**Plug-in rectifier for RF generator anode supplies**

**Who needs it and why**
- Builders and operators of industrial RF generators need high-voltage DC for the power tube.
- We want a three-phase bridge rectifier with plug-in silicon stacks, so that a failed stack is changed on site.
- Volume is 300 a year. This is a middle-priced industrial product: cost matters, but downtime costs the user more.

**Electrical duty**
- Input 3.5 kV rms between lines, 50 Hz. Output 4.7 kV DC at 3.75 A, continuous.
- Each arm blocks at least 10 kV.
- The transformer limits a fault to 0.1 kA; the breaker clears it within one half-cycle.
- At least 0.8 ohm in each positive arm, to damp ringing.
- Total heat at most 100 W. Fan-driven cabinet air reaches 40 °C.

**Safety and service**
- Open unit inside an earthed, interlocked cabinet.
- At least 20 mm of air between bare live metal at different potentials. Conductors insulated for the full voltage may come closer.
- A stack is changed without tools, with a push of at most 50 N.

**Must fit**
- Stacks: standard A4-29 four-pin bayonet base (shell 47 mm, pins 4.75 mm on a 24.7 mm circle), medium top cap 14.4 mm, at most 200 mm long.
- Cabinet: four earthed corner brackets, 3 mm thick, for M4 screws from below on 572 x 88 mm.
- Transformer: three lugs for M6, from below.
- DC plus: cables with M4 lugs, pulling up to 5 N each. DC minus: a bar with M6 studs.

**Size and mass**
- Room 700 x 200 x 300 mm, including the height to lift out a stack; free leads excepted.
- At most 8 kg.

**Design reasoning**

## What the bridge asks of each arm

Each of the six arms conducts for a third of the cycle:

- Mean current is 3.75 / 3 = 1.25 A; rms current is 3.75 / √3 = 2.2 A.
- Peak reverse voltage is 3.5 × √2 = 4.95 kV, so the 10 kV target is about twice the working peak.
- The mechanical cases are a 50 N push on a stack and a 5 N cable pull on each DC plus terminal.

## Six live sockets in a narrow cabinet

| Choice | Option | Result at the brief's limits |
|---|---|---|
| Layout | Two rows of three | At a 102 mm pitch, 84 mm sockets take 186 of the 200 mm width, so resistors and leads must go between the stacks or beyond the ends |
| | **One row of six** | 5 × 102 + 84 = 594 mm, on a 600 mm plate |
| Base plate | Earthed metal | The sockets' live terminal heads would sit only 11 mm above earth |
| | **Insulating laminate** | No earth under the sockets |
| Socket angle | Contacts in line with the row | About 16 mm between neighbouring contact tails |
| | **Turned 20°** | About 32 mm between neighbouring contacts |
| Diodes per stack, 1,300 V each | Eight | 10.4 kV, but 9.1 kV with one shorted |
| | **Ten** | 13 kV, and 11.7 kV with one shorted |
| Resistors | 50 ohm, to hold a flashover to 0.1 kA | 2.17² × 50 = 235 W each |
| | **1 ohm, for damping only** | 2.17² × 1 = 4.7 W each |

The plate is 600 x 120 x 12.7 mm. The cabinet's screws enter blind holes 9.7 mm deep, leaving 3 mm of laminate above them. A 10 mm sheet would leave 0.3 mm.

## A contact that lets the stack turn

The base turns 30° to lock, so each pin sweeps about 6.5 mm. A gripping sleeve cannot allow that. A flat leaf under each pin can, and its spring force also locks the bayonet.

Each leaf is beryllium copper, 12 x 0.35 mm. Its bending stiffness EI is 128,000 × 12 × 0.35³ / 12 = 5,490 N mm². With a 15.3 mm arm and 5 mm of riser and foot, the rate is 5,490 / (15.3³/3 + 15.3² × 5) = 2.3 N/mm. A 2 mm preload gives just under 4.7 N. Pushed 1 mm further, four leaves give about 28 N.

The leaves lift the side pin into a notch 0.75 mm deep. The user pushes down, turns back and lifts. The socket shell's 47.5 mm bore guides the 47 mm base, because a single side pin cannot keep the stack upright.

Two of the four pins carry the stack's current, and the outgoing lead sits on another leaf's terminal. A sleeved copper jumper therefore joins all four leaves. It covers three quarters of a circle, with the open quarter towards the socket on the left.

Left unjoined, the socket's metal shell would float and could keep a charge after the contacts are discharged. A copper strap, 8 x 0.5 mm, therefore joins it to the jumper: it is clamped between the two nuts of the front terminal and soldered to the shell's side.

## Ten diodes in a sealed tube

The diodes lie 10 mm apart on a 112 mm board, each with a capacitor to share the voltage at turn-off. Each diode sees 495 V at the working peak. Copper fields spread the heat. Filled epoxy carries it to the glass-epoxy tube and seals the string. The contact pins are blind, so resin cannot run out through them.

At 0.9 V a diode, a stack loses 10 × 0.9 × 1.25 = 11.3 W. Six stacks and three resistors lose 82 W.

A spring-bronze clip grips the cap and pulls off by hand. Its grip is estimated at 15 N a jaw.

## Phases up from below, plus out at the side

Each phase rises on an M6 brass stud between two steatite cones. The nuts load the ceramic in compression only. The lower cone's spigot lines the plate hole and enters the upper cone. Wave washers keep the clamp tight as the fibre gaskets settle.

Each resistor stands on a 4 mm brass lead from a ceramic standoff. The worst eye is about 127 mm from the clamped palm, which is 7.84 x 1.6 mm. A 5 N pull, taken wholly as bending of the flat palm, gives at most 5 × 127 / (7.84 × 1.6² / 6) = 190 MPa. At the middle of the palm's 4.3 mm hole, nut and standoff leave 5/8.5 of that bending on 3.54 mm of width: about 250 MPa. Half-hard brass yields at about 350 MPa. A sideways pull also tries to turn the standoff in its thread, with up to 5 × 118 = 590 N mm.

The right-hand resistor's eye overhangs the end of the plate, so that resistor climbs outward at 6°. Sloping down as steeply, it would hold its eye only about 16 mm above the level of the earthed brackets, 4 mm short. Climbing, it holds the eye about 33 mm above them. The eye's middle is 37 mm up, so a cable lug that reaches 17 mm from it keeps 20 mm even when it hangs straight down. The sixth socket's nearest bare metal is 29 mm to the side, which leaves 9 mm for the lug and its screw.

## Making 300 a year

| Pieces | Material | Process and what it asks |
|---|---|---|
| Plate | G10 laminate | Sawn, drilled, tapped; flat-bottomed blind holes |
| Socket bodies, cones | Steatite | Dry-pressed, fired, glazed; no undercuts or threads, loose holes |
| Socket and base shells | Brass C260 | Drawn cups, pierced afterwards; rounded floor edge |
| Leaves | Beryllium copper | Blanked and bent from hardened strip; inside bend radius of twice the thickness |
| Clips | Phosphor bronze | Laser-cut and formed; open loop |
| Base inserts, top plugs | Bakelite | Compression-moulded; draft |
| Contact pins, clip barrels | Brass C260 | Turned, then staked |
| Caps, ferrules | Brass C360 | Turned |
| Studs, resistor leads | Brass C260 | Rod or wire, threaded; leads also flattened, pierced and bent |
| Jumpers, end wires, eyes | Copper ETP | Wire-bent, tinned |
| Shell straps | Copper ETP | Blanked, bent and tinned; inside bend radius of 1.5 times the thickness |
| Stack tubes, resistor sleeves | Filament-wound GRP | Sawn from tube |
| Diode boards | FR4 | Etched, fitted, soldered |
| Potting | Cast epoxy | Poured under vacuum |
| Gaskets | Vulcanised fibre | Die-cut |

Resistors, standoffs, fasteners, side pins, sleeving, boots, markers and lugs are bought.

## Building from the plate up

1. Build the sockets with their leaves, shells, straps and jumpers, and screw them to the plate.
2. Fit the standoffs, then the cones, gaskets and studs.
3. Fit the resistors on their leads, then the links and plus leads.
4. Stake the pins into each insert; add the base shell, side pin, wired board and tube. Pour the resin, then fit the plug and cap.
5. Lock in the stacks, push on the clips, solder the cap leads and shrink the boots.
6. Screw the plate to the cabinet's brackets from below.

## Check against the brief

| Target | Verdict |
|---|---|
| 4.7 kV DC | Met: 1.35 × 3.5 = 4.7 kV |
| 3.75 A continuous in 40 °C air | To be tested; junctions are estimated at about 110 °C |
| Block 10 kV | Met: 13 kV of diodes |
| 0.1 kA fault | Diodes met if 0.1 kA is the highest peak: rated for a 250 A surge; the resistors' pulse of up to 100 J is to be tested. If it is rms, an offset first peak can reach 2√2 × 0.1 = 0.28 kA and needs stronger diodes and a heavier pulse test of the resistors; the buyer must say which |
| 0.8 ohm damping | Met: 1 ohm |
| 100 W heat | Met: 82 W |
| 20 mm of air between bare metal | Met: about 25 mm at the closest, feedthrough washer to nearest contact at another potential; the right-hand resistor's eye is about 33 mm above the level of the earthed brackets, and keeps 20 mm if its cable lug reaches at most 17 mm down and 9 mm sideways |
| Change without tools, 50 N | Met by calculation: about 28 N; leaf force to be tested |
| Stack interfaces, 200 mm | Met: shell 47 mm, pins 4.75 mm on 24.7 mm, cap 14.4 mm; 168 mm long |
| Cabinet and cable interfaces | Met: M4 holes on 572 x 88 mm, M6 studs from below, 4.4 mm eyes for M4 lugs, M6 ring lugs for DC minus |
| 5 N cable pull | Lead met: about 250 MPa against a yield of 350 MPa; the standoff's hold against turning is to be tested |
| 700 x 200 x 300 mm | Met: about 615 x 155 x 272 mm with a stack lifted clear |
| 8 kg | Met: 6.9 kg |
| Middle price | Not shown; parts and labour must be costed before release |

These weak spots remain:

- If the fan stops, junctions may reach about 145 °C by estimate. This stays open: the buyer is to be asked for an airflow switch that trips the breaker.
- A resistor eye bears only about 7 N, so its cable must stay tied; the cabinet needs a tie point, still to be agreed.
- The sockets' metal shells are live. Each shares its own socket's potential through its strap, and is discharged with it. The unit has no discharge device, so the buyer must confirm that the cabinet provides one.
- A jumper's sleeve comes within about 19 mm of bare metal on the next socket, so that gap relies on its 18 kV covering, as the brief allows.
- The resistors do not limit a flashover; that depends on the transformer and breaker.

design.py (build123d, millimetres) builds the pieces and their assembly, and ends with product, the parts list, where each made piece names the folder of its shop programs. Its other words: bodies: what moves as one, the first standing still; joins: how the copies of a body hold; joints: a tree, each at 0 in the pose drawn; stops: copies that meet at the end of a range; order: each copy with the way it comes from, and how far; show: about six seconds of the product at work; stands: false if it is held, hung or bolted down; mounted: what a wall, door or bench holds; hosted: borne by the machine named in part_of; part_of: the larger machine; yearly: how many are made in a year; spec: the ratings, loads, sizes and flows of such a product; tools: tool points with their payload; harnesses: wires and cables with their ends, holds and runs, cut to length.

FILE: design.py
"""Three-phase bridge of six plug-in silicon stacks: 3.5 kV AC in, 4.7 kV DC at 3.75 A out."""
from math import asin, cos, degrees, radians, sin, tan

from build123d import *


# Plate
PLATE_L, PLATE_W, PLATE_T = 600, 120, 12.7
PLATE_Z = 62
PITCH, STACKS, PHASES = 102, 6, 3
STUD_Y, SPIGOT_HOLE = -45, 13
FIX_X, FIX_Y, BRACKET_T = 286, 44, 3  # screws from below, through the cabinet's four brackets, 3 thick
TAP_D, TAP_PITCH, TAP_DRILL = 4, 0.7, 3.3
TAP_DEPTH, FIX_DEPTH, TAP_ROOM = 9.8, 8.6, 1.1  # blind and flat-bottomed, so that laminate insulates the screws from the far side

# Socket for the A4-29 jumbo four-pin base
BODY_D, BODY_H, WELL_D = 84, 22, 31
BOSS_D, BOSS_H, CHANNEL_W = 58, 7, 14
SOCKET_TURN = 20
TERMINAL_R, TERMINAL_D = 34, 5
TERMINAL_SEAT = 14.5
MOUNT_R, MOUNT_HOLE, MOUNT_ANGLE = 35.5, 5.5, -45
SHELL_D, SHELL_H, SHELL_T, SHELL_BEND = 49.5, 33, 1, 2  # a close bore keeps the stack from tipping about its side pin
SHELL_Z = BODY_H + BOSS_H
FOOT_R, FOOT_HOLE, FOOT_ANGLE, FOOT_SEAT = 19, 3.4, 45, 19.5
SLOT_W, TWIST = 3, 30
NOTCH_W, NOTCH_H, PUSH = 2.4, 0.75, 1  # a stack turns only when it is pushed down by more than the notch

# Leaf contact: a number is a straight, a pair is a bend's angle and middle radius
LEAF_T, LEAF_W, LEAF_HOLE, HEEL_R = 0.35, 12, 5.3, 39.5
TAIL_W, TAIL_R, TAIL_Y = 4, 45.5, 6.5
LEAF_RISE, LEAF_BEND = 4 - LEAF_T, 2.5 * LEAF_T
LEAF_FREE = 7  # bent this much further than it sits, 2 mm at its pin, a leaf presses up with 4.7 N
LEAF_PATH = [17, (90, LEAF_BEND), LEAF_RISE - 2 * LEAF_BEND, (-90, LEAF_BEND), 18.5]
JUMPER_D, JUMPER_R, JUMPER_ARC = 1.6, 44, 270
JUMPER_TURN = degrees(asin(TAIL_Y / JUMPER_R)) - 90  # the open quarter faces the socket on the left
JUMPER_PATH = [TAIL_W / 2, (JUMPER_ARC, JUMPER_R), TAIL_W / 2]
SLEEVING_D, SLEEVING_ARC = 3.6, 82

# Strap from the front terminal to the shell's side, so that the shell cannot float and keep a charge
STRAP_T, STRAP_W, STRAP_BEND, STRAP_END, STRAP_RISE = 0.5, 8, 1, 5, 10
STRAP_REACH = TERMINAL_R - SHELL_D / 2 - 0.1 - STRAP_T / 2  # 0.1 is left for the solder
STRAP_PATH = [STRAP_END + STRAP_REACH - STRAP_BEND, (90, STRAP_BEND), STRAP_RISE]

# Stack: A4-29 base with a shell of 47 and four pins of 4.75 on a circle of 24.7; medium top cap of 14.4
BASE_D, BASE_T, BASE_H, RIM_H = 47, 0.8, 28, 2.5
BASE_L, BASE_BEND, BASE_HOLE = BASE_H - 0.5, 2, 36  # the insert sits on the cup's floor, whose round edge leads into the socket
PIN_D, PIN_L, PIN_CIRCLE = 4.75, 8, 24.7
SHANK_D, SHANK_HOLE, HEAD_D, HEAD_H, TIP_L, TIP_EDGE = 3.6, 3.8, 5, 0.8, 3, 1  # the pins are blind solder cups, so no resin runs out
KEY_D, KEY_L, KEY_Z, KEY_ANGLE = 2, 8, 17.5, 30
KEY_HEAD, KEY_HOLE, KEY_CLEAR = (3.5, 1.2), 2.05, 2.4  # the side pin comes from inside, and the resin locks its head
FLOOR_T, SEAT_Z, LEDGE_D, DRAFT, BOND = 5, 22, 35, 0.75, 0.15  # tube and board stand on the insert's ledge
KEY_SEAT = LEDGE_D / 2 - BOND
TUBE_D, TUBE_T, TUBE_L = 41, 1.5, 118.5
PLUG_T, LIP_T, PEG_D, PEG_H, PEG_HOLE, ULLAGE = 5, 1.5, 11, 10, 3, 1  # the plug's lip lies on the tube, clear of the resin
BORE_D, TUBE_TOP = TUBE_D - 2 * TUBE_T, SEAT_Z + TUBE_L + LIP_T
CAP_D, CAP_H, CAP_DEPTH, SKIRT_D, SKIRT_H, CAP_EDGE = 14.4, 17, 10.5, 19, 2.5, 3
STACK_Z = BODY_H + LEAF_T + LEAF_RISE + PIN_L

# Diode string: avalanche diodes of 1300 V and 5 A (250 A surge), each with a capacitor; copper fields spread their 11 W to the tube
DIODES, DIODE_PITCH, DIODE_ROOM, ROOM_Z = 10, 10, (19, 5.8, 9.4), 2.4
BOARD_L, BOARD_W, BOARD_T, BOARD_OFF, PAD_SPAN = 112, 36.5, 1.6, 2.5, 106
WIRE_D, WIRE_L, WIRE_BEND, WIRE_HOLE = 1.6, 29, 2.4, 1.8  # the anode wire stands 1 out of the cap, for the solder bead
WIRE_PATH = [WIRE_L - WIRE_BEND, (90, WIRE_BEND), 2 * WIRE_D]
BOARD_Z = SEAT_Z + BOARD_L / 2
PADS = [(0, PAD_SPAN / 2), (PIN_CIRCLE / 2, -PAD_SPAN / 2), (-PIN_CIRCLE / 2, -PAD_SPAN / 2)]

# Cap clip
CLIP_T, CLIP_H, CLIP_Z, CLIP_REACH, CLIP_BEND = 0.8, 15, SKIRT_H, 22, 2
GRIP, CLIP_FREE = 0.15, 3.5  # the jaws press the cap with 15 N
JAW_R, JAW_ANGLE, JAW_WRAP, NECK_L, LIP_L, LIP_R = (CAP_D + CLIP_T) / 2 - GRIP, 25, 75, 1, 2.5, 2
LEG_Y = (JAW_R + CLIP_BEND) * cos(radians(JAW_ANGLE)) - NECK_L * sin(radians(JAW_ANGLE)) - CLIP_BEND
LEG_X = (JAW_R + CLIP_BEND) * sin(radians(JAW_ANGLE)) + NECK_L * cos(radians(JAW_ANGLE))
LEG_L = CLIP_REACH - CLIP_T / 2 - CLIP_BEND - LEG_X
CLIP_PATH = [LEG_Y - CLIP_BEND, (90, CLIP_BEND), LEG_L, (-JAW_ANGLE, CLIP_BEND), NECK_L, (JAW_WRAP, JAW_R), LIP_L]
WINDOW_L, WINDOW_H, WINDOW_R = 9, 7, 2.5
BARREL_D, BARREL_L, BARREL_BORE = 5, 9, 2.2  # takes the lead's strands and carries the boot
BOOT_L, BOOT_ROOT, BOOT_D, BOOT_CONE, LEAD_BORE = 26, 10, 6, 9, 3.7
MARKER_D, MARKER_L = 7.4, 9
CLIP_TURNS = (-15, 5, -8, 75, -10, -92)

# Feedthrough with an M6 stud for the transformer's lug
CONE_H, CONE_TOP, CONE_ROOT, CONE_FOOT, BEAD_H, CONE_BORE = 32, 18, 24, 27, 4, 6.6
LOWER_H, LOWER_RIM, LOWER_TIP = 13, 8, 17
SPIGOT_D, SPIGOT_L, RECESS_H = 12.4, 20, 8  # the spigot nests in the upper cone for creepage, and never bottoms
GASKET_D, GASKET_T = 26, 0.5
STUD_D, STUD_L, STUD_THREAD, STUD_DROP = 6, 90, 20, 42

# Surge resistor on a stiff lead and a ceramic standoff; its eye takes the M4 lug of the cabinet's DC plus cable
SLEEVE_D, SLEEVE_T, SLEEVE_L = 15, 1, 64
RESISTOR_D, RESISTOR_L, TAPPED_L = 12.7, 50, 7
RECESS = (SLEEVE_L - RESISTOR_L) / 2
NOSE_D, NOSE_H, NOSE_EDGE = 8, 6, 0.6
NOSE_HOLE, NOSE_DEPTH, SCREWED_L = 2.4, 4.5, 5.5
EYE_D, EYE_R = 2.2, 3.3
RESISTOR_POSES = ((-86, 4, 40, -89, 21), (15, 61, 43, 0, 57), (244, 78, 17.6, -24, 6))  # x, y, z, bearing, slope; the last climbs, clear of the brackets
POST_D, POST_H, POST_STUD, POST_XS, POST_Y = 12, 16, 12, (-106, -19, 198), 54  # 25 or more from the bare metal of a phase
STEM_D, STEM_BEND, STEM_THREAD, PALM_L, PALM_HOLE = 4, 6, 12, 10, 4.3
PALM_T, PALM_W, PALM_RUN = 0.4 * STEM_D, 1.96 * STEM_D, 1.2 * STEM_D
EYE_PATH = [NOSE_DEPTH + 1, (-55, EYE_R), (55, EYE_R), 1, (180, EYE_R), 1, (58, EYE_R)]

# Bought fasteners and lugs
NUT_H = {3: 2.4, 4: 3.2, 5: 4.7, 6: 5.2}
FLATS = {3: 5.5, 4: 7, 5: 8, 6: 10}
PAN_HEAD, BUTTON_HEAD = (8, 3.1), (5.7, 1.65)
WASHER_T = {4: 0.8, 6: 1.6}
WAVE_T, SPRING_T, SOFT_T, LUG_T = 0.5, 0.9, 4, 0.8
LUG_NECK, LUG_BARREL, LUG_END, LUG_D = 7, 5, 18, 4.2
LUG_SLEEVE_D, CRIMP_R, CRIMP_DEPTH, CRIMP_PITCH = 8, 1.5, 0.5, 4
LUG_POSES = ((-10, 83, 239, -150, -10, 0), (-75, 108, 237, -55, -40, 0), (380, -104, -57.8, 155, 28, -30))

POINT = 0.3  # a drill's point, in diameters
FLIP, LAY = Rot(X=180), Rot(Y=90)
UP = (Align.CENTER, Align.CENTER, Align.MIN)
DOWN = (Align.CENTER, Align.CENTER, Align.MAX)


def bent(steps, plane):
    """Middle line of a bent strip or wire, from the plane's origin along its x."""
    with BuildLine() as line:
        at, way = Vector(), Vector(1, 0)
        for step in steps:
            edge = JernArc(at, way, step[1], step[0]) if isinstance(step, tuple) else Line(at, at + way * step)
            at, way = edge @ 1, edge % 1
    return plane * line.wire()


def bent_wire(d, steps, plane):
    path = bent(steps, plane)
    with BuildPart() as wire:
        with BuildSketch(Plane(plane.origin, z_dir=plane.x_dir)):
            Circle(d / 2)
        sweep(path=path)
    return wire.part


def ring(outside, inside, height):
    with BuildPart() as part:
        with BuildSketch():
            Circle(outside / 2)
            Circle(inside / 2, mode=Mode.SUBTRACT)
        extrude(amount=height)
    return part.part


def rounded_face(outline):
    with BuildSketch() as face:
        Polygon([corner[:2] for corner in outline], align=None)
        for u, v, radius in outline:
            fillet(face.vertices().sort_by_distance((u, v))[0], radius)
    return face.sketch


def drill_hole(d, depth):
    """The room that a drill of 118 degrees leaves, from the origin upward."""
    with BuildPart() as room:
        with BuildSketch(Plane.XZ):
            Polygon((0, 0), (d / 2, 0), (d / 2, depth), (0, depth + POINT * d), align=None)
        revolve()
    return room.part


def around(radius, count, angle=0):
    return [Rot(Z=angle + k * 360 / count) * Pos(radius, 0) for k in range(count)]


SOCKET_PLACES = [Pos((k - (STACKS - 1) / 2) * PITCH, 0) * Rot(Z=SOCKET_TURN) for k in range(STACKS)]
STUD_PLACES = [Pos((k - 1) * 2 * PITCH, STUD_Y) for k in range(PHASES)]
FIX_PLACES = [Pos(x, y) for x in (-FIX_X, FIX_X) for y in (-FIX_Y, FIX_Y)]
POST_PLACES = [Pos(x, POST_Y) for x in POST_XS]
TERMINALS, MOUNTS, FEET = around(TERMINAL_R, 4), around(MOUNT_R, 2, MOUNT_ANGLE), around(FOOT_R, 2, FOOT_ANGLE)
TAPPED_PLACES = [s * m for s in SOCKET_PLACES for m in MOUNTS[::-1]] + POST_PLACES[::-1]
PINS = around(PIN_CIRCLE / 2, 4)
KEY_PLACE = Rot(Z=KEY_ANGLE) * Pos(KEY_SEAT, 0, KEY_Z) * LAY
BOARD_PLACE = Pos(0, BOARD_OFF + BOARD_T, BOARD_Z) * Rot(X=90)
WIRE_PLACES = [Pos(x, 0, BOARD_Z + y) * Rot(Y=90 if y > 0 else -90) for x, y in PADS]
LEAF_PLANE = Plane((TAIL_R, 0, LEAF_T / 2), (-1, 0, 0), (0, 1, 0))
JUMPER_PLANE = Plane((-JUMPER_PATH[0], -JUMPER_R, 0), (1, 0, 0))
STRAP_PLANE = Plane((STRAP_END, 0, STRAP_T / 2), (-1, 0, 0), (0, 1, 0))
WIRE_PLANE = Plane((-WIRE_L, 0, 0), (1, 0, 0))
EYE_PLANE = Plane((0, 0, 0), (0, 0, 1), (0, 1, 0))


def make_plate():
    with BuildPart() as plate:
        Box(PLATE_L, PLATE_W, PLATE_T, align=DOWN)
        with Locations(STUD_PLACES):
            Hole(SPIGOT_HOLE / 2)
        with Locations(TAPPED_PLACES):
            Cylinder(TAP_D / 2, TAP_DEPTH, align=DOWN, mode=Mode.SUBTRACT)
            Cylinder(TAP_DRILL / 2, TAP_DEPTH + TAP_ROOM, align=DOWN, mode=Mode.SUBTRACT)
        with Locations((0, 0, -PLATE_T)), Locations(FIX_PLACES):
            Cylinder(TAP_D / 2, FIX_DEPTH, align=UP, mode=Mode.SUBTRACT)
            Cylinder(TAP_DRILL / 2, FIX_DEPTH + TAP_ROOM, align=UP, mode=Mode.SUBTRACT)
    return plate.part


def make_socket_body():
    with BuildPart() as body:
        Cylinder(BODY_D / 2, BODY_H, align=UP)
        chamfer(body.edges().filter_by(GeomType.CIRCLE), 0.8)
        with BuildSketch(Plane.XY.offset(BODY_H)) as bosses:
            Circle(BOSS_D / 2)
            Circle(WELL_D / 2, mode=Mode.SUBTRACT)
            Rectangle(BODY_D, CHANNEL_W, mode=Mode.SUBTRACT)
            Rectangle(CHANNEL_W, BODY_D, mode=Mode.SUBTRACT)
            fillet(bosses.vertices(), 2)
        extrude(amount=BOSS_H)
        chamfer(body.edges().group_by(Axis.Z)[-1], 0.8)
        Hole(WELL_D / 2 - 1)
        for places, d in ((TERMINALS, TERMINAL_D + 0.6), (MOUNTS, MOUNT_HOLE), (FEET, FOOT_HOLE + 0.2)):
            with Locations(places):
                Hole(d / 2)
        # Pockets underneath keep the screw heads and nuts from turning
        for places, thread, depth in ((TERMINALS, TERMINAL_D, TERMINAL_SEAT), (FEET, 3, FOOT_SEAT)):
            with BuildSketch(), Locations(places):
                RegularPolygon(1.04 * FLATS[thread] / 2, 6, major_radius=False, rotation=30)
            extrude(amount=depth, mode=Mode.SUBTRACT)
    return body.part


def cup(d, floor, top, bend):
    """The inside or the outside of a drawn cup."""
    with BuildPart() as part:
        with Locations((0, 0, floor)):
            Cylinder(d / 2, top - floor, align=UP)
        fillet(part.edges().sort_by(Axis.Z)[0], bend)
    return part.part


def slot_outline():
    """The bayonet's J-slot, seen square to its middle: the leaves lift the side pin into the notch at the closed end."""
    half = radians(TWIST / 2)
    end = SHELL_D / 2 * sin(half) + KEY_D / 2 * cos(half)
    seat = STACK_Z + KEY_Z + KEY_D / 2 - SHELL_Z
    roof, floor, top = seat - NOTCH_H, seat - KEY_D - PUSH, SHELL_H + 2
    return [(-end, seat, 0.8), (-end, floor, 0.8), (end, floor, 0.8), (end, top, 0.8), (end - SLOT_W, top, 0.8),
            (end - SLOT_W, roof, 1.5), (NOTCH_W - end, roof, 0.3), (NOTCH_W - end, seat, 0.4)]


def make_socket_shell():
    slot = Plane.YZ * rounded_face(slot_outline())
    with BuildPart() as shell:
        add(cup(SHELL_D, 0, SHELL_H, SHELL_BEND + SHELL_T))
        add(cup(SHELL_D - 2 * SHELL_T, SHELL_T, SHELL_H, SHELL_BEND), mode=Mode.SUBTRACT)
        Hole(WELL_D / 2)
        with Locations(around(FOOT_R, 2, FOOT_ANGLE - KEY_ANGLE)):
            Hole(FOOT_HOLE / 2)
        extrude(slot, amount=SHELL_D, mode=Mode.SUBTRACT)
    return shell.part


def make_shell_strap():
    path = bent(STRAP_PATH, STRAP_PLANE)
    with BuildPart() as strap:
        with BuildSketch(Plane(STRAP_PLANE.origin, (0, 1, 0), (1, 0, 0))):
            Rectangle(STRAP_W, STRAP_T)
        sweep(path=path)
        Hole(LEAF_HOLE / 2)
    return strap.part


def leaf_outline(tip):
    """A leaf seen from above, from its tip under the pin to its solder tail."""
    half, near, far, end = LEAF_W / 2, TAIL_Y - TAIL_W / 2, TAIL_Y + TAIL_W / 2, 0.45 * TAIL_W
    return [(tip, -half, 1), (HEEL_R, -half, 5), (HEEL_R, near, 1), (TAIL_R, near, end), (TAIL_R, far, end),
            (HEEL_R - 1, far, 2), (TERMINAL_R, half, 2), (tip, half, 1)]


def make_leaf():
    path = bent(LEAF_PATH, LEAF_PLANE)
    outline = rounded_face(leaf_outline((path @ 1).X))
    with BuildPart() as leaf:
        with BuildSketch(Plane(LEAF_PLANE.origin, (0, 1, 0), (1, 0, 0))):
            Rectangle(2 * LEAF_W, LEAF_T)
        sweep(path=path)
        extrude(outline, amount=BOSS_H, both=True, mode=Mode.INTERSECT)
        with Locations(TERMINALS[0]):
            Hole(LEAF_HOLE / 2)
    return leaf.part


def make_jumper():
    return bent_wire(JUMPER_D, JUMPER_PATH, JUMPER_PLANE)


def make_sleeving():
    with BuildPart() as sleeving:
        with BuildSketch(Plane.XZ), Locations((JUMPER_R, 0)):
            Circle(SLEEVING_D / 2)
            Circle(JUMPER_D / 2 + 0.05, mode=Mode.SUBTRACT)
        revolve(revolution_arc=SLEEVING_ARC)
    return sleeving.part


def make_base_shell():
    with BuildPart() as shell:
        add(cup(BASE_D, -BASE_T, BASE_L, BASE_BEND + BASE_T))
        add(cup(BASE_D - 2 * BASE_T, 0, BASE_L, BASE_BEND), mode=Mode.SUBTRACT)
        Hole(BASE_HOLE / 2)
        with BuildSketch(Plane.YZ), Locations((0, KEY_Z)):
            Circle(KEY_CLEAR / 2)
        extrude(amount=BASE_D, mode=Mode.SUBTRACT)
    return shell.part


def make_insert(drilled=True):
    top = BASE_D / 2 - BASE_T - BOND
    with BuildPart() as insert:
        with Locations((0, 0, BASE_H)):
            Cylinder(BASE_D / 2 - BOND, RIM_H, align=UP)
        Cone(top - BASE_H * tan(radians(DRAFT)), top, BASE_H, align=UP)
        fillet(insert.edges().sort_by(Axis.Z)[0], BASE_BEND)
        with BuildSketch(Plane.XY.offset(SEAT_Z)):
            Circle(TUBE_D / 2 + BOND)
        extrude(amount=BASE_H, taper=-DRAFT, mode=Mode.SUBTRACT)
        with BuildSketch(Plane.XY.offset(SEAT_Z)):
            Circle(LEDGE_D / 2)
        extrude(amount=FLOOR_T - SEAT_Z, taper=DRAFT, mode=Mode.SUBTRACT)
        with BuildSketch(), Locations(PINS):
            Circle(SHANK_HOLE / 2)
        extrude(amount=FLOOR_T, taper=-DRAFT, mode=Mode.SUBTRACT)
        if drilled:
            with BuildSketch(Plane.YZ.rotated((0, 0, KEY_ANGLE))), Locations((0, KEY_Z)):
                Circle(KEY_HOLE / 2)
            extrude(amount=BASE_D, mode=Mode.SUBTRACT)
    return insert.part


def shank(length, bore, staked):
    """The shank of a pin or barrel, not yet bored, with its staked head or the tail that gives it."""
    tail = HEAD_H * (HEAD_D**2 - bore**2) / (SHANK_D**2 - bore**2)
    with BuildPart() as part:
        Cylinder(SHANK_D / 2, length, align=UP)
        with Locations((0, 0, length)):
            Cylinder(*((HEAD_D / 2, HEAD_H) if staked else (SHANK_D / 2, tail)), align=UP)
    return part.part


def make_contact_pin(staked=True):
    with BuildPart() as pin:
        Cylinder(PIN_D / 2, PIN_L, align=DOWN)
        fillet(pin.edges().sort_by(Axis.Z)[0], TIP_EDGE)
        add(shank(FLOOR_T, WIRE_HOLE, staked))
        add(Pos(Z=PIN_L) * FLIP * drill_hole(WIRE_HOLE, 2 * PIN_L - TIP_L), mode=Mode.SUBTRACT)
    return pin.part


def make_side_pin():
    across, height = KEY_HEAD
    with BuildPart() as pin:
        Cylinder(across / 2, height, align=DOWN)
        fillet(pin.edges().sort_by(Axis.Z)[0], 0.9 * height)
        Cylinder(KEY_D / 2, KEY_L, align=UP)
    return pin.part


def make_diode_board():
    with BuildPart() as board:
        with BuildSketch():
            Rectangle(BOARD_W, BOARD_L)
            with Locations(PADS):
                Circle(WIRE_HOLE / 2, mode=Mode.SUBTRACT)
        extrude(amount=BOARD_T)
    return board.part


def make_end_wire():
    return bent_wire(WIRE_D, WIRE_PATH, WIRE_PLANE)


def make_tube():
    return ring(TUBE_D, BORE_D, TUBE_L)


def make_potting():
    wire, key = make_end_wire(), make_side_pin()
    with BuildPart() as resin:
        with BuildSketch(Plane.XY.offset(SEAT_Z)):
            Circle(BORE_D / 2)
        extrude(amount=TUBE_TOP - PLUG_T - ULLAGE - SEAT_Z)
        with BuildSketch(Plane.XY.offset(SEAT_Z)):
            Circle(LEDGE_D / 2)
        extrude(amount=FLOOR_T - SEAT_Z, taper=DRAFT)
        with Locations(BOARD_PLACE):
            Box(BOARD_W, BOARD_L, BOARD_T, align=UP, mode=Mode.SUBTRACT)
            with Locations((0, 0, ROOM_Z)), GridLocations(0, DIODE_PITCH, 1, DIODES):
                Box(*DIODE_ROOM, mode=Mode.SUBTRACT)  # the room of a diode and its capacitor
        with Locations(PINS):
            Cylinder(HEAD_D / 2, FLOOR_T + HEAD_H, align=UP, mode=Mode.SUBTRACT)
        add([KEY_PLACE * key, *[p * wire for p in WIRE_PLACES]], mode=Mode.SUBTRACT)
    return resin.part


def make_plug():
    with BuildPart() as plug:
        with BuildSketch():
            Circle(BORE_D / 2 - BOND)
        extrude(amount=-PLUG_T, taper=DRAFT)
        Cylinder(TUBE_D / 2, LIP_T, align=DOWN)
        with BuildSketch():
            Circle(PEG_D / 2 - BOND)
        extrude(amount=PEG_H, taper=DRAFT)
        with BuildSketch(Plane.XY.offset(-PLUG_T)):
            Circle(PEG_HOLE / 2)
        extrude(amount=PLUG_T + PEG_H, taper=DRAFT, mode=Mode.SUBTRACT)
        with Locations((0, 0, -PLUG_T)):
            Cone(PEG_HOLE, 0, PEG_HOLE, align=UP, mode=Mode.SUBTRACT)
    return plug.part


def make_cap():
    with BuildPart() as cap:
        Cylinder(CAP_D / 2, CAP_H, align=UP)
        fillet(cap.edges().sort_by(Axis.Z)[-1], CAP_EDGE)
        Cylinder(SKIRT_D / 2, SKIRT_H, align=UP)
        add(drill_hole(PEG_D, CAP_DEPTH), mode=Mode.SUBTRACT)  # the cone leads the anode wire to its hole
        Hole(WIRE_HOLE / 2)
    return cap.part


def make_clip():
    web = Plane((CLIP_REACH - CLIP_T / 2, 0, 0), (0, 1, 0))
    path = bent(CLIP_PATH, web)
    with BuildPart() as clip:
        with BuildSketch(Plane(web.origin, (1, 0, 0), (0, 1, 0))):
            Rectangle(CLIP_T, CLIP_H)
        sweep(path=path)
        fillet(clip.faces().sort_by_distance(path @ 1)[0].edges().sort_by(SortBy.LENGTH)[:2], LIP_R)
        mirror(about=Plane.XZ)
        with BuildSketch(Plane.XZ), Locations((LEG_X + LEG_L / 2, 0)):
            RectangleRounded(WINDOW_L, WINDOW_H, WINDOW_R)
        extrude(amount=CAP_D, both=True, mode=Mode.SUBTRACT)
        with BuildSketch(Plane.YZ):
            Circle(SHANK_HOLE / 2)
        extrude(amount=CLIP_REACH, mode=Mode.SUBTRACT)
    return clip.part


def make_barrel(staked=True):
    with BuildPart() as barrel:
        Cylinder(BARREL_D / 2, BARREL_L, align=DOWN)
        add(shank(CLIP_T, BARREL_BORE, staked))
        Hole(BARREL_BORE / 2)
    return barrel.part


def make_boot():
    with BuildPart() as boot:
        Cone(BOOT_ROOT / 2, BOOT_D / 2, BOOT_CONE, align=UP)
        Cylinder(BOOT_D / 2, BOOT_L, align=UP)
        Cylinder(BARREL_D / 2, BARREL_L, align=UP, mode=Mode.SUBTRACT)
        Hole(LEAD_BORE / 2)
    return boot.part


def make_upper_cone():
    with BuildPart() as cone:
        with BuildSketch(Plane.XZ) as section:
            Polygon((0, 0), (CONE_FOOT / 2, 0), (CONE_FOOT / 2, BEAD_H - 1), (CONE_ROOT / 2, BEAD_H + 1),
                    (CONE_TOP / 2, CONE_H), (0, CONE_H), align=None)
            fillet(section.vertices().filter_by(lambda v: v.X > 1), 1.5)
        revolve()
        Cylinder(SPIGOT_HOLE / 2, RECESS_H, align=UP, mode=Mode.SUBTRACT)
        Hole(CONE_BORE / 2)
    return cone.part


def make_lower_cone():
    with BuildPart() as cone:
        with BuildSketch(Plane.XZ) as section:
            Polygon((0, -LOWER_H), (LOWER_TIP / 2, -LOWER_H), (CONE_FOOT / 2, -LOWER_RIM), (CONE_FOOT / 2, 0), (0, 0), align=None)
            fillet(section.vertices().filter_by(lambda v: v.X > 1), 1.5)
        revolve()
        Cylinder(SPIGOT_D / 2, SPIGOT_L, align=UP)
        chamfer(cone.edges().sort_by(Axis.Z)[-1], 0.5)
        Hole(CONE_BORE / 2)
    return cone.part


def make_gasket():
    return ring(GASKET_D, SPIGOT_HOLE, GASKET_T)


def rod(d, length, edge):
    with BuildPart() as part:
        Cylinder(d / 2, length, align=UP)
        chamfer(part.edges().filter_by(GeomType.CIRCLE), edge)
    return part.part


def make_stud():
    return rod(STUD_D, STUD_L, 0.6)


def make_resistor():
    with BuildPart() as resistor:
        add(rod(RESISTOR_D, RESISTOR_L, 0.5))
        with Locations((0, 0, 0), (0, 0, RESISTOR_L - TAPPED_L)):
            Cylinder(TAP_D / 2, TAPPED_L, align=UP, mode=Mode.SUBTRACT)
    return resistor.part


def make_standoff():
    with BuildPart() as post:
        add(rod(POST_D, POST_H, 0.5))
        Cylinder(TAP_D / 2, TAPPED_L, align=DOWN)
        with Locations((0, 0, POST_H)):
            Cylinder(TAP_D / 2, POST_STUD, align=UP)
    return post.part


def make_ferrule():
    with BuildPart() as ferrule:
        Cylinder(TAP_D / 2, SCREWED_L + SPRING_T, align=UP)
        fillet(ferrule.edges().sort_by(Axis.Z)[-1], NOSE_EDGE)
        Cylinder(NOSE_D / 2, NOSE_H, align=DOWN)
        fillet(ferrule.edges().sort_by(Axis.Z)[0], NOSE_EDGE)
        add(Pos(Z=-NOSE_H) * drill_hole(NOSE_HOLE, NOSE_DEPTH), mode=Mode.SUBTRACT)
    return ferrule.part


def make_eye():
    return bent_wire(EYE_D, EYE_PATH, EYE_PLANE)


def stem_path(k):
    """A resistor's stiff lead and its plane: level from the standoff's stud, then along the resistor's axis into its tapped end"""
    axis = resistors[k].z_axis.direction
    end = resistors[k].position + axis * (RECESS + SCREWED_L) - stems[k].position
    knee = end - axis * (end.Z / axis.Z)
    angle = knee.get_angle(axis)
    setback = STEM_BEND * tan(radians(angle / 2))
    steps = [round(PALM_L / 2 + knee.length - setback, 2), (round(angle, 2), STEM_BEND), round((end - knee).length - setback, 2)]
    return steps, Plane(knee.normalized() * -PALM_L / 2, knee, knee.cross(axis))


def make_stem(k):
    (first, *rest), plane = stem_path(k)
    across = Plane(plane.origin, (0, 0, 1), plane.x_dir)
    wire = bent_wire(STEM_D, [first - PALM_L - PALM_RUN, *rest], Plane(across.offset(PALM_L + PALM_RUN).origin, plane.x_dir, plane.z_dir))
    with BuildPart() as stem:
        with BuildSketch(across.offset(PALM_L)) as palm:
            Rectangle(PALM_T, PALM_W)
        with BuildSketch(across.offset(PALM_L + PALM_RUN)):
            Circle(STEM_D / 2)
        loft()
        extrude(palm.sketch, amount=-PALM_L)
        add(wire)
        Hole(PALM_HOLE / 2)
    return stem.part


def make_resistor_sleeve():
    return ring(SLEEVE_D, SLEEVE_D - 2 * SLEEVE_T, SLEEVE_L)


def hexagon(d, height):
    with BuildPart() as part:
        with BuildSketch():
            RegularPolygon(FLATS[d] / 2, 6, major_radius=False, rotation=30)
        extrude(amount=height)
        add(rod(1.16 * FLATS[d], height, 0.085 * FLATS[d]), mode=Mode.INTERSECT)
    return part.part


def make_nut(d):
    with BuildPart() as nut:
        add(hexagon(d, NUT_H[d]))
        Hole(d / 2)
    return nut.part


def make_lock_nut():
    with BuildPart() as nut:
        add(hexagon(3, NUT_H[3]))
        Cylinder(2.6, 4, align=UP)
        Hole(1.5)
    return nut.part


def make_terminal_screw():
    with BuildPart() as screw:
        add(hexagon(TERMINAL_D, 3.5))
        Cylinder(TERMINAL_D / 2, 20, align=DOWN)
    return screw.part


def round_headed(d, length, head, recess):
    across, height = head
    with BuildPart() as screw:
        Cylinder(across / 2, height, align=UP)
        fillet(screw.edges().sort_by(Axis.Z)[-1], 0.6 * height)
        Cylinder(d / 2, length, align=DOWN)
        extrude(Pos(Z=height) * recess, amount=-height / 2, mode=Mode.SUBTRACT)
    return screw.part


def make_pan_screw(length):
    return round_headed(TAP_D, length, PAN_HEAD, Rectangle(3.6, 0.8) + Rectangle(0.8, 3.6))


def make_button_screw():
    return round_headed(3, 16, BUTTON_HEAD, RegularPolygon(1, 6, major_radius=False))


def make_lug():
    with BuildPart() as lug:
        with BuildSketch():
            Circle(6)
            Rectangle(LUG_NECK + 1, 4, align=(Align.MIN, Align.CENTER))
            Circle(3.2, mode=Mode.SUBTRACT)  # lug hole 6.4 for an M6 stud
        extrude(amount=LUG_T / 2, both=True)
        add(Plane.YZ.offset(LUG_NECK) * ring(LUG_D, 2.3, LUG_BARREL))
    return lug.part


def make_lug_sleeve():
    length = LUG_END - LUG_NECK
    with BuildPart() as sleeve:
        add(rod(LUG_SLEEVE_D, length, CRIMP_DEPTH))
        with Locations([(0, 0, (length + side * CRIMP_PITCH) / 2) for side in (1, -1)]):
            Torus(LUG_SLEEVE_D / 2 + CRIMP_R - CRIMP_DEPTH, CRIMP_R, mode=Mode.SUBTRACT)
        Hole(LUG_D / 2)
    return sleeve.part


def aimed(x, y, z, turn, rise, roll=0):
    """A place over the plate whose x points along a bearing and a slope."""
    return Pos(x, y, PLATE_Z + z) * Rot(Z=turn) * Rot(Y=-rise) * Rot(X=roll)


fixings = [p * Pos(Z=PLATE_Z - PLATE_T - BRACKET_T) * FLIP for p in FIX_PLACES]
sockets = [Pos(Z=PLATE_Z) * p for p in SOCKET_PLACES]
studs = [Pos(Z=PLATE_Z) * p for p in STUD_PLACES]
stacks = [s * Pos(Z=STACK_Z) * Rot(Z=180 - TWIST / 2) for s in sockets]  # the pins wipe across the middle of the leaves
bases = [s * Rot(Z=KEY_ANGLE) for s in stacks]
clips = [Pos(s.position) * Pos(Z=TUBE_TOP + CLIP_Z + CLIP_H / 2) * Rot(Z=turn) for s, turn in zip(stacks, CLIP_TURNS)]
terminals = [s * t * Pos(Z=BODY_H + LEAF_T) for s in sockets for t in TERMINALS]
lead_seats = [t * Pos(Z=WAVE_T + NUT_H[5]) for t in terminals[1::4]]
terminal_tops = [t * Pos(Z=WAVE_T + NUT_H[5] + (0, LUG_T + WAVE_T, 0, STRAP_T)[k % 4]) for k, t in enumerate(terminals)]  # a lug on each rear terminal, a strap on each front one
jumpers = [s * Pos(Z=BODY_H - JUMPER_D / 2) * Rot(Z=JUMPER_TURN) for s in sockets]
posts = [Pos(Z=PLATE_Z) * p for p in POST_PLACES]
stems = [p * Pos(Z=POST_H + PALM_T / 2) for p in posts]
post_tops = [p * Pos(Z=POST_H + PALM_T + NUT_H[4]) for p in posts]  # one nut clamps the lead's palm, a second the lug
stud_ends = [s * end for s in studs for end in (Pos(Z=GASKET_T + CONE_H), FLIP * Pos(Z=PLATE_T + GASKET_T + LOWER_H))]
stud_nuts = [e * Pos(Z=WASHER_T[6] + WAVE_T) for e in stud_ends]  # wave washers keep the cones clamped when the gaskets set
stud_tops = [e * Pos(Z=NUT_H[6] + (0 if k % 2 else 2 * LUG_T)) for k, e in enumerate(stud_nuts)]  # two lugs on top
resistors = [aimed(*pose) * LAY for pose in RESISTOR_POSES]
resistor_ends = [r * Pos(Z=SLEEVE_L / 2) * end * Pos(Z=RESISTOR_L / 2) for r in resistors for end in (FLIP, Pos())]
lugs = [aimed(*pose) for pose in LUG_POSES]

if __name__ == "__main__":
    body, shell, strap, leaf, jumper, sleeving = make_socket_body(), make_socket_shell(), make_shell_strap(), make_leaf(), make_jumper(), make_sleeving()
    base, insert, pin, board, wire = make_base_shell(), make_insert(), make_contact_pin(), make_diode_board(), make_end_wire()
    tube, potting, plug, cap = make_tube(), make_potting(), make_plug(), make_cap()
    clip, barrel, boot = make_clip(), make_barrel(), make_boot()
    upper, lower, gasket, stud, lug = make_upper_cone(), make_lower_cone(), make_gasket(), make_stud(), make_lug()
    resistor, standoff, ferrule, eye, sleeve = make_resistor(), make_standoff(), make_ferrule(), make_eye(), make_resistor_sleeve()
    nut3, nut4, nut5, nut6, terminal_screw = make_lock_nut(), make_nut(4), make_nut(5), make_nut(6), make_terminal_screw()
    shell_screw, fixing_screw, socket_screw = make_button_screw(), make_pan_screw(10), make_pan_screw(35)
    flat4, flat6 = ring(9, 4.3, WASHER_T[4]), ring(12, 6.4, WASHER_T[6])
    wave5, wave6, spring4, soft = ring(10, 5.3, WAVE_T), ring(12, 6.4, WAVE_T), ring(7.6, 4.1, SPRING_T), ring(12, 4.3, SOFT_T)
    key, marker, lug_sleeve = make_side_pin(), ring(MARKER_D, BOOT_D, MARKER_L), make_lug_sleeve()
    assembly = Compound(children=[
        Pos(Z=PLATE_Z) * make_plate(),  # Plate-1
        *[f * spring4 for f in fixings],  # Spring washer
        *[f * Pos(Z=SPRING_T) * fixing_screw for f in fixings],  # Fixing screw
        *[s * body for s in sockets],  # Socket body
        *[s * Pos(Z=SHELL_Z) * Rot(Z=180 + KEY_ANGLE) * shell for s in sockets],  # Socket shell
        *[s * p * Pos(Z=SHELL_Z + SHELL_T) * shell_screw for s in sockets for p in FEET],  # Shell screw
        *[s * p * Pos(Z=FOOT_SEAT) * FLIP * nut3 for s in sockets for p in FEET],  # Shell nut
        *[t * Pos(Z=WAVE_T + NUT_H[5]) * strap for t in terminals[3::4]],  # Shell strap
        *[s * p * Pos(Z=BODY_H) * leaf for s in sockets for p in around(0, 4)],  # Leaf contact
        *[s * p * Pos(Z=TERMINAL_SEAT) * FLIP * terminal_screw for s in sockets for p in TERMINALS],  # Terminal screw
        *[t * wave5 for t in terminals],  # Terminal washer
        *[t * Pos(Z=WAVE_T) * nut5 for t in terminals],  # Terminal nut
        *[t * Pos(Z=LUG_T) * wave5 for t in lead_seats],  # Terminal washer
        *[t * nut5 for t in terminal_tops],  # Terminal nut
        *[j * jumper for j in jumpers],  # Jumper
        *[j * Rot(Z=a - SLEEVING_ARC / 2) * sleeving for j in jumpers for a in (-45, 45, 135)],  # Sleeving
        *[s * p * Pos(Z=BODY_H) * soft for s in sockets for p in MOUNTS],  # Soft washer
        *[s * p * Pos(Z=BODY_H + SOFT_T) * flat4 for s in sockets for p in MOUNTS],  # Flat washer
        *[s * p * Pos(Z=BODY_H + SOFT_T + WASHER_T[4]) * spring4 for s in sockets for p in MOUNTS],  # Spring washer
        *[s * p * Pos(Z=BODY_H + SOFT_T + WASHER_T[4] + SPRING_T) * socket_screw for s in sockets for p in MOUNTS],  # Socket screw
        *[b * base for b in bases],  # Base shell
        *[s * insert for s in stacks],  # Base insert
        *[s * KEY_PLACE * key for s in stacks],  # Side pin
        *[s * p * pin for s in stacks for p in PINS],  # Contact pin
        *[s * BOARD_PLACE * board for s in stacks],  # Diode board
        *[s * p * wire for s in stacks for p in WIRE_PLACES],  # End wire
        *[s * Pos(Z=SEAT_Z) * tube for s in stacks],  # Stack tube
        *[s * potting for s in stacks],  # Potting
        *[s * Pos(Z=TUBE_TOP) * plug for s in stacks],  # Top plug
        *[s * Pos(Z=TUBE_TOP) * cap for s in stacks],  # Top cap
        *[c * clip for c in clips],  # Cap clip
        *[c * Pos(CLIP_REACH, 0) * LAY * FLIP * barrel for c in clips],  # Clip barrel
        *[c * Pos(CLIP_REACH, 0) * LAY * boot for c in clips],  # Boot
        *[c * Pos(CLIP_REACH + BOOT_CONE, 0) * LAY * marker for c in clips],  # Marker
        *[s * Pos(Z=z) * gasket for s in studs for z in (0, -PLATE_T - GASKET_T)],  # Gasket
        *[s * Pos(Z=GASKET_T) * upper for s in studs],  # Upper cone
        *[s * Pos(Z=-PLATE_T - GASKET_T) * lower for s in studs],  # Lower cone
        *[s * Pos(Z=-STUD_DROP) * stud for s in studs],  # Stud
        *[e * flat6 for e in stud_ends],  # Stud washer
        *[e * Pos(Z=WASHER_T[6]) * wave6 for e in stud_ends],  # Lock washer
        *[e * nut6 for e in stud_nuts],  # Stud nut
        *[t * wave6 for t in stud_tops],  # Lock washer
        *[t * Pos(Z=WAVE_T) * nut6 for t in stud_tops],  # Stud nut
        *[p * standoff for p in posts],  # Standoff
        *[r * Pos(Z=RECESS) * resistor for r in resistors],  # Resistor
        *[e * spring4 for e in resistor_ends],  # Spring washer
        *[e * Pos(Z=SPRING_T) * nut4 for e in resistor_ends[::2]],  # Resistor nut
        *[e * Pos(Z=SPRING_T) * FLIP * ferrule for e in resistor_ends[1::2]],  # Ferrule
        *[e * Pos(Z=SPRING_T + NOSE_H - NOSE_DEPTH) * eye for e in resistor_ends[1::2]],  # Eye
        *[r * sleeve for r in resistors],  # Resistor sleeve
        stems[0] * make_stem(0),  # Left resistor lead-1
        stems[1] * make_stem(1),  # Middle resistor lead-1
        stems[2] * make_stem(2),  # Right resistor lead-1
        *[p * Pos(Z=POST_H + PALM_T) * nut4 for p in posts],  # Resistor nut
        *[t * Pos(Z=LUG_T) * spring4 for t in post_tops],  # Spring washer
        *[t * Pos(Z=LUG_T + SPRING_T) * nut4 for t in post_tops],  # Resistor nut
        *[p * lug for p in lugs],  # Ring lug
        *[p * Pos(LUG_NECK, 0) * LAY * lug_sleeve for p in lugs],  # Lug sleeve
    ])


def made(folder, material, finish, **more):
    return {"folder": folder, "material": material, "finish": finish, **more}


def bought(name, finish, material, **more):
    return {"bought": name, "finish": finish, "material": material, **more}


def m4(male, start, end):
    return {"male": male, "d": TAP_D, "pitch": TAP_PITCH, "from": [0, 0, start], "to": [0, 0, end]}


def of(name, unit, each):
    """The copies of a piece in one socket, stack or feedthrough."""
    return [f"{name}-{(unit - 1) * each + k + 1}" for k in range(each)]


def put(copies, way=(0, 0, 1), travel=40):
    return {"put": [copies] if isinstance(copies, str) else copies, "from": list(way), "travel": travel}


def point(place, x=0, y=0, z=0):
    return list((place * Pos(x, y, z)).position)


def over_plate(points):
    return [[x, y, PLATE_Z + z] for x, y, z in points]


BELOW, SIDES = (0, 0, -1), ("Left", "Middle", "Right")
joins, order, bodies, joints, stops = [], [{"put": ["Plate-1"]}], {"frame": ["Plate-1"]}, [], []

for n in range(1, STACKS + 1):
    joins += [[f"Jumper-{n}", leaf, "solder"] for leaf in of("Leaf contact", n, 4)] + [[f"Shell strap-{n}", f"Socket shell-{n}", "solder"]]
    order += [
        {"group": f"socket {n}", "steps": [
            {"put": [f"Socket body-{n}"]}, put(of("Terminal screw", n, 4), BELOW), put(of("Leaf contact", n, 4)),
            put(of("Terminal washer", n, 4)), put(of("Terminal nut", n, 4)),
            put(f"Socket shell-{n}"), put(of("Shell nut", n, 2), BELOW), put(of("Shell screw", n, 2), travel=60), put(f"Shell strap-{n}"),
            {"group": f"jumper {n}", "steps": [{"put": [f"Jumper-{n}"]}, {"put": of("Sleeving", n, 3), "along": f"Jumper-{n}"}]},
            put(f"@jumper {n}", BELOW)]},
        put(f"@socket {n}"), put(of("Soft washer", n, 2)), put(of("Flat washer", n, 2)), put(of("Spring washer", n + 2, 2)),
        put(of("Socket screw", n, 2), travel=45)]

top_nuts = of("Terminal nut", 2, len(terminals))
order += [put([nut for nut in top_nuts if nut not in top_nuts[1::4]], travel=60), put(of("Standoff", 1, PHASES))]

for n, resistor in enumerate(resistors, 1):
    ends = [of(name, n, 2) for name in ("Gasket", "Stud washer", "Lock washer", "Stud nut")]
    order += [put(ends[0][1], BELOW), put(f"Lower cone-{n}", BELOW), put(ends[0][0]), put(f"Upper cone-{n}"), put(f"Stud-{n}", travel=100)]
    order += [step for top, bottom in ends[1:] for step in (put(top), put(bottom, BELOW))]
    (inner, outer), axis = of("Spring washer", n + 2 + STACKS, 2), resistor.z_axis.direction
    joins += [[f"Eye-{n}", f"Ferrule-{n}", "solder"], [f"Resistor sleeve-{n}", f"Resistor-{n}", "glue"]]  # tin-antimony solder, ceramic cement
    order += [
        {"group": f"resistor {n}", "steps": [
            {"put": [f"{SIDES[n - 1]} resistor lead-1"]}, *[put(copy, axis) for copy in (f"Resistor nut-{n}", inner, f"Resistor-{n}", outer)],
            {"group": f"eye {n}", "steps": [{"put": [f"Ferrule-{n}"]}, put(f"Eye-{n}", axis)]},
            put(f"@eye {n}", axis), put(f"Resistor sleeve-{n}", axis, 80)]},
        put(f"@resistor {n}", travel=80)]

post_washers = [f"Spring washer-{len(fixings) + 2 * STACKS + len(resistor_ends) + n}" for n in range(1, PHASES + 1)]
order += [put(copies, travel=15) for copies in (of("Resistor nut", 2, PHASES), post_washers, of("Resistor nut", 3, PHASES),
                                                of("Terminal washer", 5, STACKS), top_nuts[1::4])]

for n, stack in enumerate(stacks, 1):
    insert, board, tube, plug, cap, clip = (f"{name}-{n}" for name in ("Base insert", "Diode board", "Stack tube", "Top plug", "Top cap", "Cap clip"))
    pins, wires, barrel = of("Contact pin", n, 4), of("End wire", n, 3), f"Clip barrel-{n}"
    joins += [[pin, insert, "stake"] for pin in pins] + [[barrel, clip, "stake"], [f"Side pin-{n}", insert, "glue"]]
    joins += [[wire, end, "solder"] for wire, outer in zip(wires, [cap, pins[0], pins[2]]) for end in (board, outer)]
    joins += [[*pair, "glue"] for pair in ((f"Base shell-{n}", insert), (tube, insert), (f"Potting-{n}", tube), (f"Potting-{n}", board),
                                           (plug, tube), (cap, plug), (f"Boot-{n}", barrel), (f"Marker-{n}", f"Boot-{n}"))]
    bodies[f"stack {n}"] = [insert, board, tube, plug, cap, f"Base shell-{n}", f"Side pin-{n}", f"Potting-{n}", *pins, *wires]
    bodies[f"clip {n}"] = [clip, barrel, f"Boot-{n}", f"Marker-{n}"]
    axis = {"at": point(stack), "axis": [0, 0, 1]}
    joints += [
        # Pushed down against all four leaves, the side pin leaves its notch and turns to the entry.
        {"name": f"bayonet {n}", "type": "turn-slide", "on": "frame", "moves": f"stack {n}", **axis,
         "range": {"slide": [-PUSH, 0], "turn": [0, TWIST]}, "after": {f"bayonet {n}.slide": -PUSH}, "holds_by": [f"Leaf contact-{4 * n}", pins[1]]},
        # The clip also swivels as far as its lead allows, and is laid aside before the stack is turned
        {"name": f"clip {n}", "type": "slide", "on": f"stack {n}", "moves": f"clip {n}", **axis,
         "range": [0, CLIP_H], "comes_out": True, "holds_by": [clip, cap]}]
    stops += [{"joint": f"bayonet {n}.{move}", "at": at, "between": [f"Side pin-{n}", f"Socket shell-{n}"]}
              for move, at in (("slide", -PUSH), ("slide", 0), ("turn", 0), ("turn", TWIST))]
    stops += [{"joint": f"clip {n}", "at": 0, "between": [clip, cap]}]
    order += [
        {"group": f"stack {n}", "steps": [
            {"put": [insert]}, put(pins, BELOW), put(f"Base shell-{n}", BELOW), put(f"Side pin-{n}", -bases[n - 1].x_axis.direction, 12),
            {"group": f"string {n}", "steps": [{"put": [board]}, put(wires, -stack.y_axis.direction)]},
            put(f"@string {n}", travel=50), put(tube, travel=150), {"put": [f"Potting-{n}"], "in_place": "poured"}, put(plug), put(cap)]},
        {"put": [f"@stack {n}"], "path": [[0, 0, -PUSH], [0, 0, 40]], "lead": -PUSH * 360 / TWIST, "at": point(stack)},  # push and twist as one move
        {"group": f"clip {n}", "steps": [{"put": [clip]}, put(barrel, clips[n - 1].x_axis.direction)]},
        put(f"@clip {n}")]

order += [put([f"Ring lug-{n}", f"Lug sleeve-{n}"]) for n in range(1, PHASES + 1)]  # they come in on their leads
# Each boot waits on its lead until that is soldered, and is then slid over the barrel and shrunk
order += [put(f"{name}-{n}", clip.x_axis.direction, travel) for n, clip in enumerate(clips, 1) for name, travel in (("Boot", 10), ("Marker", 18))]
order += [put(copies[side::2], way, 15) for copies in (of("Lock washer", 2, 6), of("Stud nut", 2, 6)) for side, way in enumerate(((0, 0, 1), BELOW))]
order += [put(of(name, 1, len(fixings)), BELOW) for name in ("Spring washer", "Fixing screw")]


def soldered(copy, place, x):
    return {"on": copy, "by": "solder", "at": point(place, x), "out": list(place.x_axis.direction)}


def ringed(copy, size, place, z, out):
    return {"on": copy, "by": f"ring M{size}", "at": point(place, z=z), "out": out, "row": [0, 0, 1]}


def on_stud(n, level, out):
    return ringed(f"Stud-{n}", STUD_D, stud_nuts[2 * n - 2], NUT_H[6] + level * LUG_T, out)


def on_socket(n, out):
    return ringed(f"Terminal screw-{4 * n - 2}", TERMINAL_D, lead_seats[n - 1], 0, out)


def cap_lead(n, net, end, length, way):
    """Yellow high-voltage wire, soldered into a clip's barrel and gripped by the boot."""
    clip = clips[n - 1]
    return {"name": f"Cap lead {n}", "after": f"Ring lug-{PHASES}", "ends": {"cap": soldered(f"Clip barrel-{n}", clip, CLIP_REACH + BARREL_L), "lug": end},
            "holds": {"boot": {"by": f"Boot-{n}", "after": f"Boot-{n}", "at": point(clip, CLIP_REACH + BOOT_L - 4), "along": list(clip.x_axis.direction)}},
            "runs": [["cap", BOOT_L - BARREL_L - 5, "boot", length, *over_plate(way), "lug"]],
            "wires": [[net, "cap.1", "lug.1", "AWG14 yellow silicone 15 kV", ARM_AMPS]]}


def link(n):
    """Black high-voltage cable from a stud to the rear terminal of the even socket beside it."""
    return {"name": f"Link {n}", "after": f"@resistor {PHASES}", "ends": {"stud": on_stud(n, 0, [0.25, 1, 0]), "socket": on_socket(2 * n, [-0.9, -0.4, 0])},
            "runs": [["stud", 75, "socket"]],
            "cables": [{"kind": "1x2.5 silicone cable 15 kV", "d": 7.5, "from": "stud", "to": "socket", "cores": [[f"L{n}", "1", "1", "black", ARM_AMPS]]}]}


def plus_lead(n, out, length, way):
    """Black high-voltage wire from an odd socket's rear terminal to the standoff of its resistor."""
    post = ringed(f"Resistor nut-{PHASES + n}", TAP_D, post_tops[n - 1], 0, out)
    return {"name": f"Plus lead {n}", "after": f"Resistor nut-{2 * PHASES}", "ends": {"socket": on_socket(2 * n - 1, [0.9, 0.4, 0]), "post": post},
            "runs": [["socket", length, *over_plate(way), "post"]],
            "wires": [[f"K{n}", "socket.1", "post.1", "AWG14 black silicone 15 kV", ARM_AMPS]]}


# Each phase goes from its stud to an odd stack's anode and an even stack's cathode. Odd cathodes reach
# the cabinet's DC plus by the resistors' eyes, even anodes its DC minus by the ring lugs.
ARM_AMPS = 2.2
LUG_UP = [0, 0.7, 0.7]  # the upper lug's palm lies flat and its barrel is bent up, clear of the link's
PHASE_WAYS = [(168, [(-184, -20, 170), (-188, -22, 110)]),
              (170, [(20, -12, 170), (16, -20, 105)]),
              (169, [(224, -10, 170), (222, -20, 115)])]
PLUS_WAYS = [([-0.9, 0.4, 0], 145, [(-175, 66, 30)]), ([-0.9, -0.4, 0], 28, []), ([-0.9, -0.4, 0], 40, [])]
MINUS_WAYS = [(150, [(-75, 22, 180), (-45, 50, 193)]),
              (170, [(60, 62, 186), (30, 70, 192), (-15, 76, 204)]),
              (315, [(264, -70, 165), (260, -80, 100), (285, -90, 0), (345, -88, -36)])]
harnesses = []
for n, (phase, plus, minus) in enumerate(zip(PHASE_WAYS, PLUS_WAYS, MINUS_WAYS), 1):
    harnesses += [link(n), plus_lead(n, *plus), cap_lead(2 * n - 1, f"L{n}", on_stud(n, 1, LUG_UP), *phase),
                  cap_lead(2 * n, "DC-", soldered(f"Ring lug-{n}", lugs[n - 1], LUG_NECK + LUG_BARREL), *minus)]  # this lug is crimped

NICKEL, WHITE, LUG = "nickel", "#e6e3d8 plastic", "insulated ring lug M6, 1.5 to 2.5 mm2"
product = {
    "name": "Three-phase high-voltage rectifier with six plug-in silicon stacks",
    "yearly": 300,
    "pieces": {
        "Plate": made("plate", "G10 laminate", "#8a8862 plastic"),
        "Socket body": made("socket_body", "ceramic steatite", WHITE),
        "Socket shell": made("socket_shell", "brass C260", NICKEL),
        "Leaf contact": made("leaf", "beryllium copper", NICKEL, flexible=True),  # mill-hardened strip, 950 MPa yield
        "Jumper": made("jumper", "copper ETP", "tin"),
        "Shell strap": made("shell_strap", "copper ETP", "tin"),
        "Base shell": made("base_shell", "brass C260", NICKEL),
        "Base insert": made("insert", "bakelite", "black plastic"),
        "Contact pin": made("contact_pin", "brass C260", NICKEL, set=True),
        "Diode board": made("diode_board", "FR4", "green plastic"),
        "End wire": made("end_wire", "copper ETP", "tin"),
        "Stack tube": made("tube", "filament-wound GRP", "#33301f plastic"),
        "Potting": made("potting", "cast epoxy", "#4a3a22 plastic"),
        "Top plug": made("plug", "bakelite", "#33301f plastic"),
        "Top cap": made("cap", "brass C360", NICKEL),
        "Cap clip": made("clip", "phosphor bronze", NICKEL, flexible=True),
        "Clip barrel": made("barrel", "brass C260", NICKEL, set=True),
        "Upper cone": made("upper_cone", "ceramic steatite", WHITE),
        "Lower cone": made("lower_cone", "ceramic steatite", WHITE),
        "Gasket": made("gasket", "vulcanised fibre", "#8a6a48 plastic"),
        "Stud": made("stud", "brass C260", NICKEL),
        "Ferrule": made("ferrule", "brass C360", NICKEL),
        "Eye": made("eye", "copper ETP", "tin"),
        "Resistor sleeve": made("resistor_sleeve", "filament-wound GRP", "#221e1c plastic"),
        **{f"{side} resistor lead": made(f"{side.lower()}_lead", "brass C260", NICKEL) for side in SIDES},  # half-hard wire
        "Resistor": bought("vitreous wirewound resistor 1 ohm 20 W, 12.7 x 50, welded ferrules tapped M4", "#4a3020 plastic", "ceramic steatite", grams=17,
                           threads=[m4(False, 0, TAPPED_L), m4(False, RESISTOR_L, RESISTOR_L - TAPPED_L)]),
        "Standoff": bought("glazed standoff insulator 12 x 16, brass end fittings with studs M4 x 7 and M4 x 12", WHITE, "ceramic steatite", grams=8,
                           threads=[m4(True, 0, -TAPPED_L), m4(True, POST_H, POST_H + POST_STUD)]),
        "Resistor nut": bought("ISO4032 M4", NICKEL, "brass"),
        "Fixing screw": {"bought": "ISO7045 M4x10", "hosted": True},  # it passes through the cabinet's bracket, and its thread is in the plate
        "Socket screw": {"bought": "ISO7045 M4x35"},
        "Flat washer": {"bought": "ISO7089 M4"},
        "Spring washer": bought("DIN127 B4 lock washer 4.1 x 7.6 x 0.9", "zinc steel", "spring steel"),
        "Shell screw": {"bought": "ISO7380 M3x16"},  # a low head, clear of the base when that is pushed down
        "Shell nut": {"bought": "ISO10511 M3"},
        "Side pin": bought("DIN660 round-head rivet 2 x 8, used as a headed pin", "steel", "stainless steel 304"),
        "Terminal screw": bought("ISO4017 M5x20", NICKEL, "brass"),
        "Terminal nut": bought("ISO4032 M5", NICKEL, "brass"),
        "Terminal washer": bought("DIN137 M5", NICKEL, "phosphor bronze"),
        "Stud washer": bought("ISO7089 M6", NICKEL, "brass"),
        "Stud nut": bought("ISO4032 M6", NICKEL, "brass"),
        "Lock washer": {"bought": "DIN137 M6"},
        "Soft washer": bought("fibre washer 4.3 x 12 x 4", "#8a5a28 plastic", "vulcanised fibre"),
        "Sleeving": bought("extruded silicone sleeving 1.7 x 3.6, 18 kV, 63 long", "#d8c690 plastic", "silicone"),
        "Boot": bought("adhesive-lined heat-shrink boot 12/3 x 26", "black rubber", "rubber"),
        "Marker": bought("self-adhesive wrap-round wire marker, 9 wide", "#e0dcc8 plastic", "PVC"),
        "Ring lug": bought(LUG, "tin", "copper"),
        "Lug sleeve": bought(LUG, "#3c4678 plastic", "PVC"),
    },
    "bodies": bodies, "joins": joins, "joints": joints, "stops": stops, "order": order, "harnesses": harnesses,
    "show": [{"move": {joint.format(n): to for n in units}, "seconds": 0.5} for units in ((2, 4, 6), (1, 3, 5))
             for joint, to in (("clip {}", CLIP_H), ("bayonet {}.slide", -PUSH), ("bayonet {}.turn", TWIST),
                               ("bayonet {}.turn", 0), ("bayonet {}.slide", 0), ("clip {}", 0))],
    "spec": {"volts": 3500, "amps": 3.75, "hz": 50, "ka": 0.1, "bil_kv": 20, "watts_lost": 82, "cooling": "AF", "ip": "IP00", "grams": 6900,
             "mates": [*[[f"Stud-{n}", "stud M6", point(stud_ends[2 * n - 1]), list(BELOW)] for n in range(1, PHASES + 1)], ["Ring lug-1", "lug M6"],
                       ["Base shell-1", "A4-29 base"], ["Socket shell-1", "A4-29 socket"], ["Top cap-1", "medium cap 14.4"]],
             "hot": {resistor: 150 for resistor in of("Resistor", 1, PHASES)},
             "swap": {"pull": [0, 0, 1], "grip": "Stack tube-6", "release": "bayonet 6", "live": False, "tools": False}},
    # The cabinet's DC minus bar also holds the three ring lugs, which hang on their leads until then
    "stands": False, "mounted": ["Plate-1"], "part_of": "anode supply cabinet of an RF generator",
}
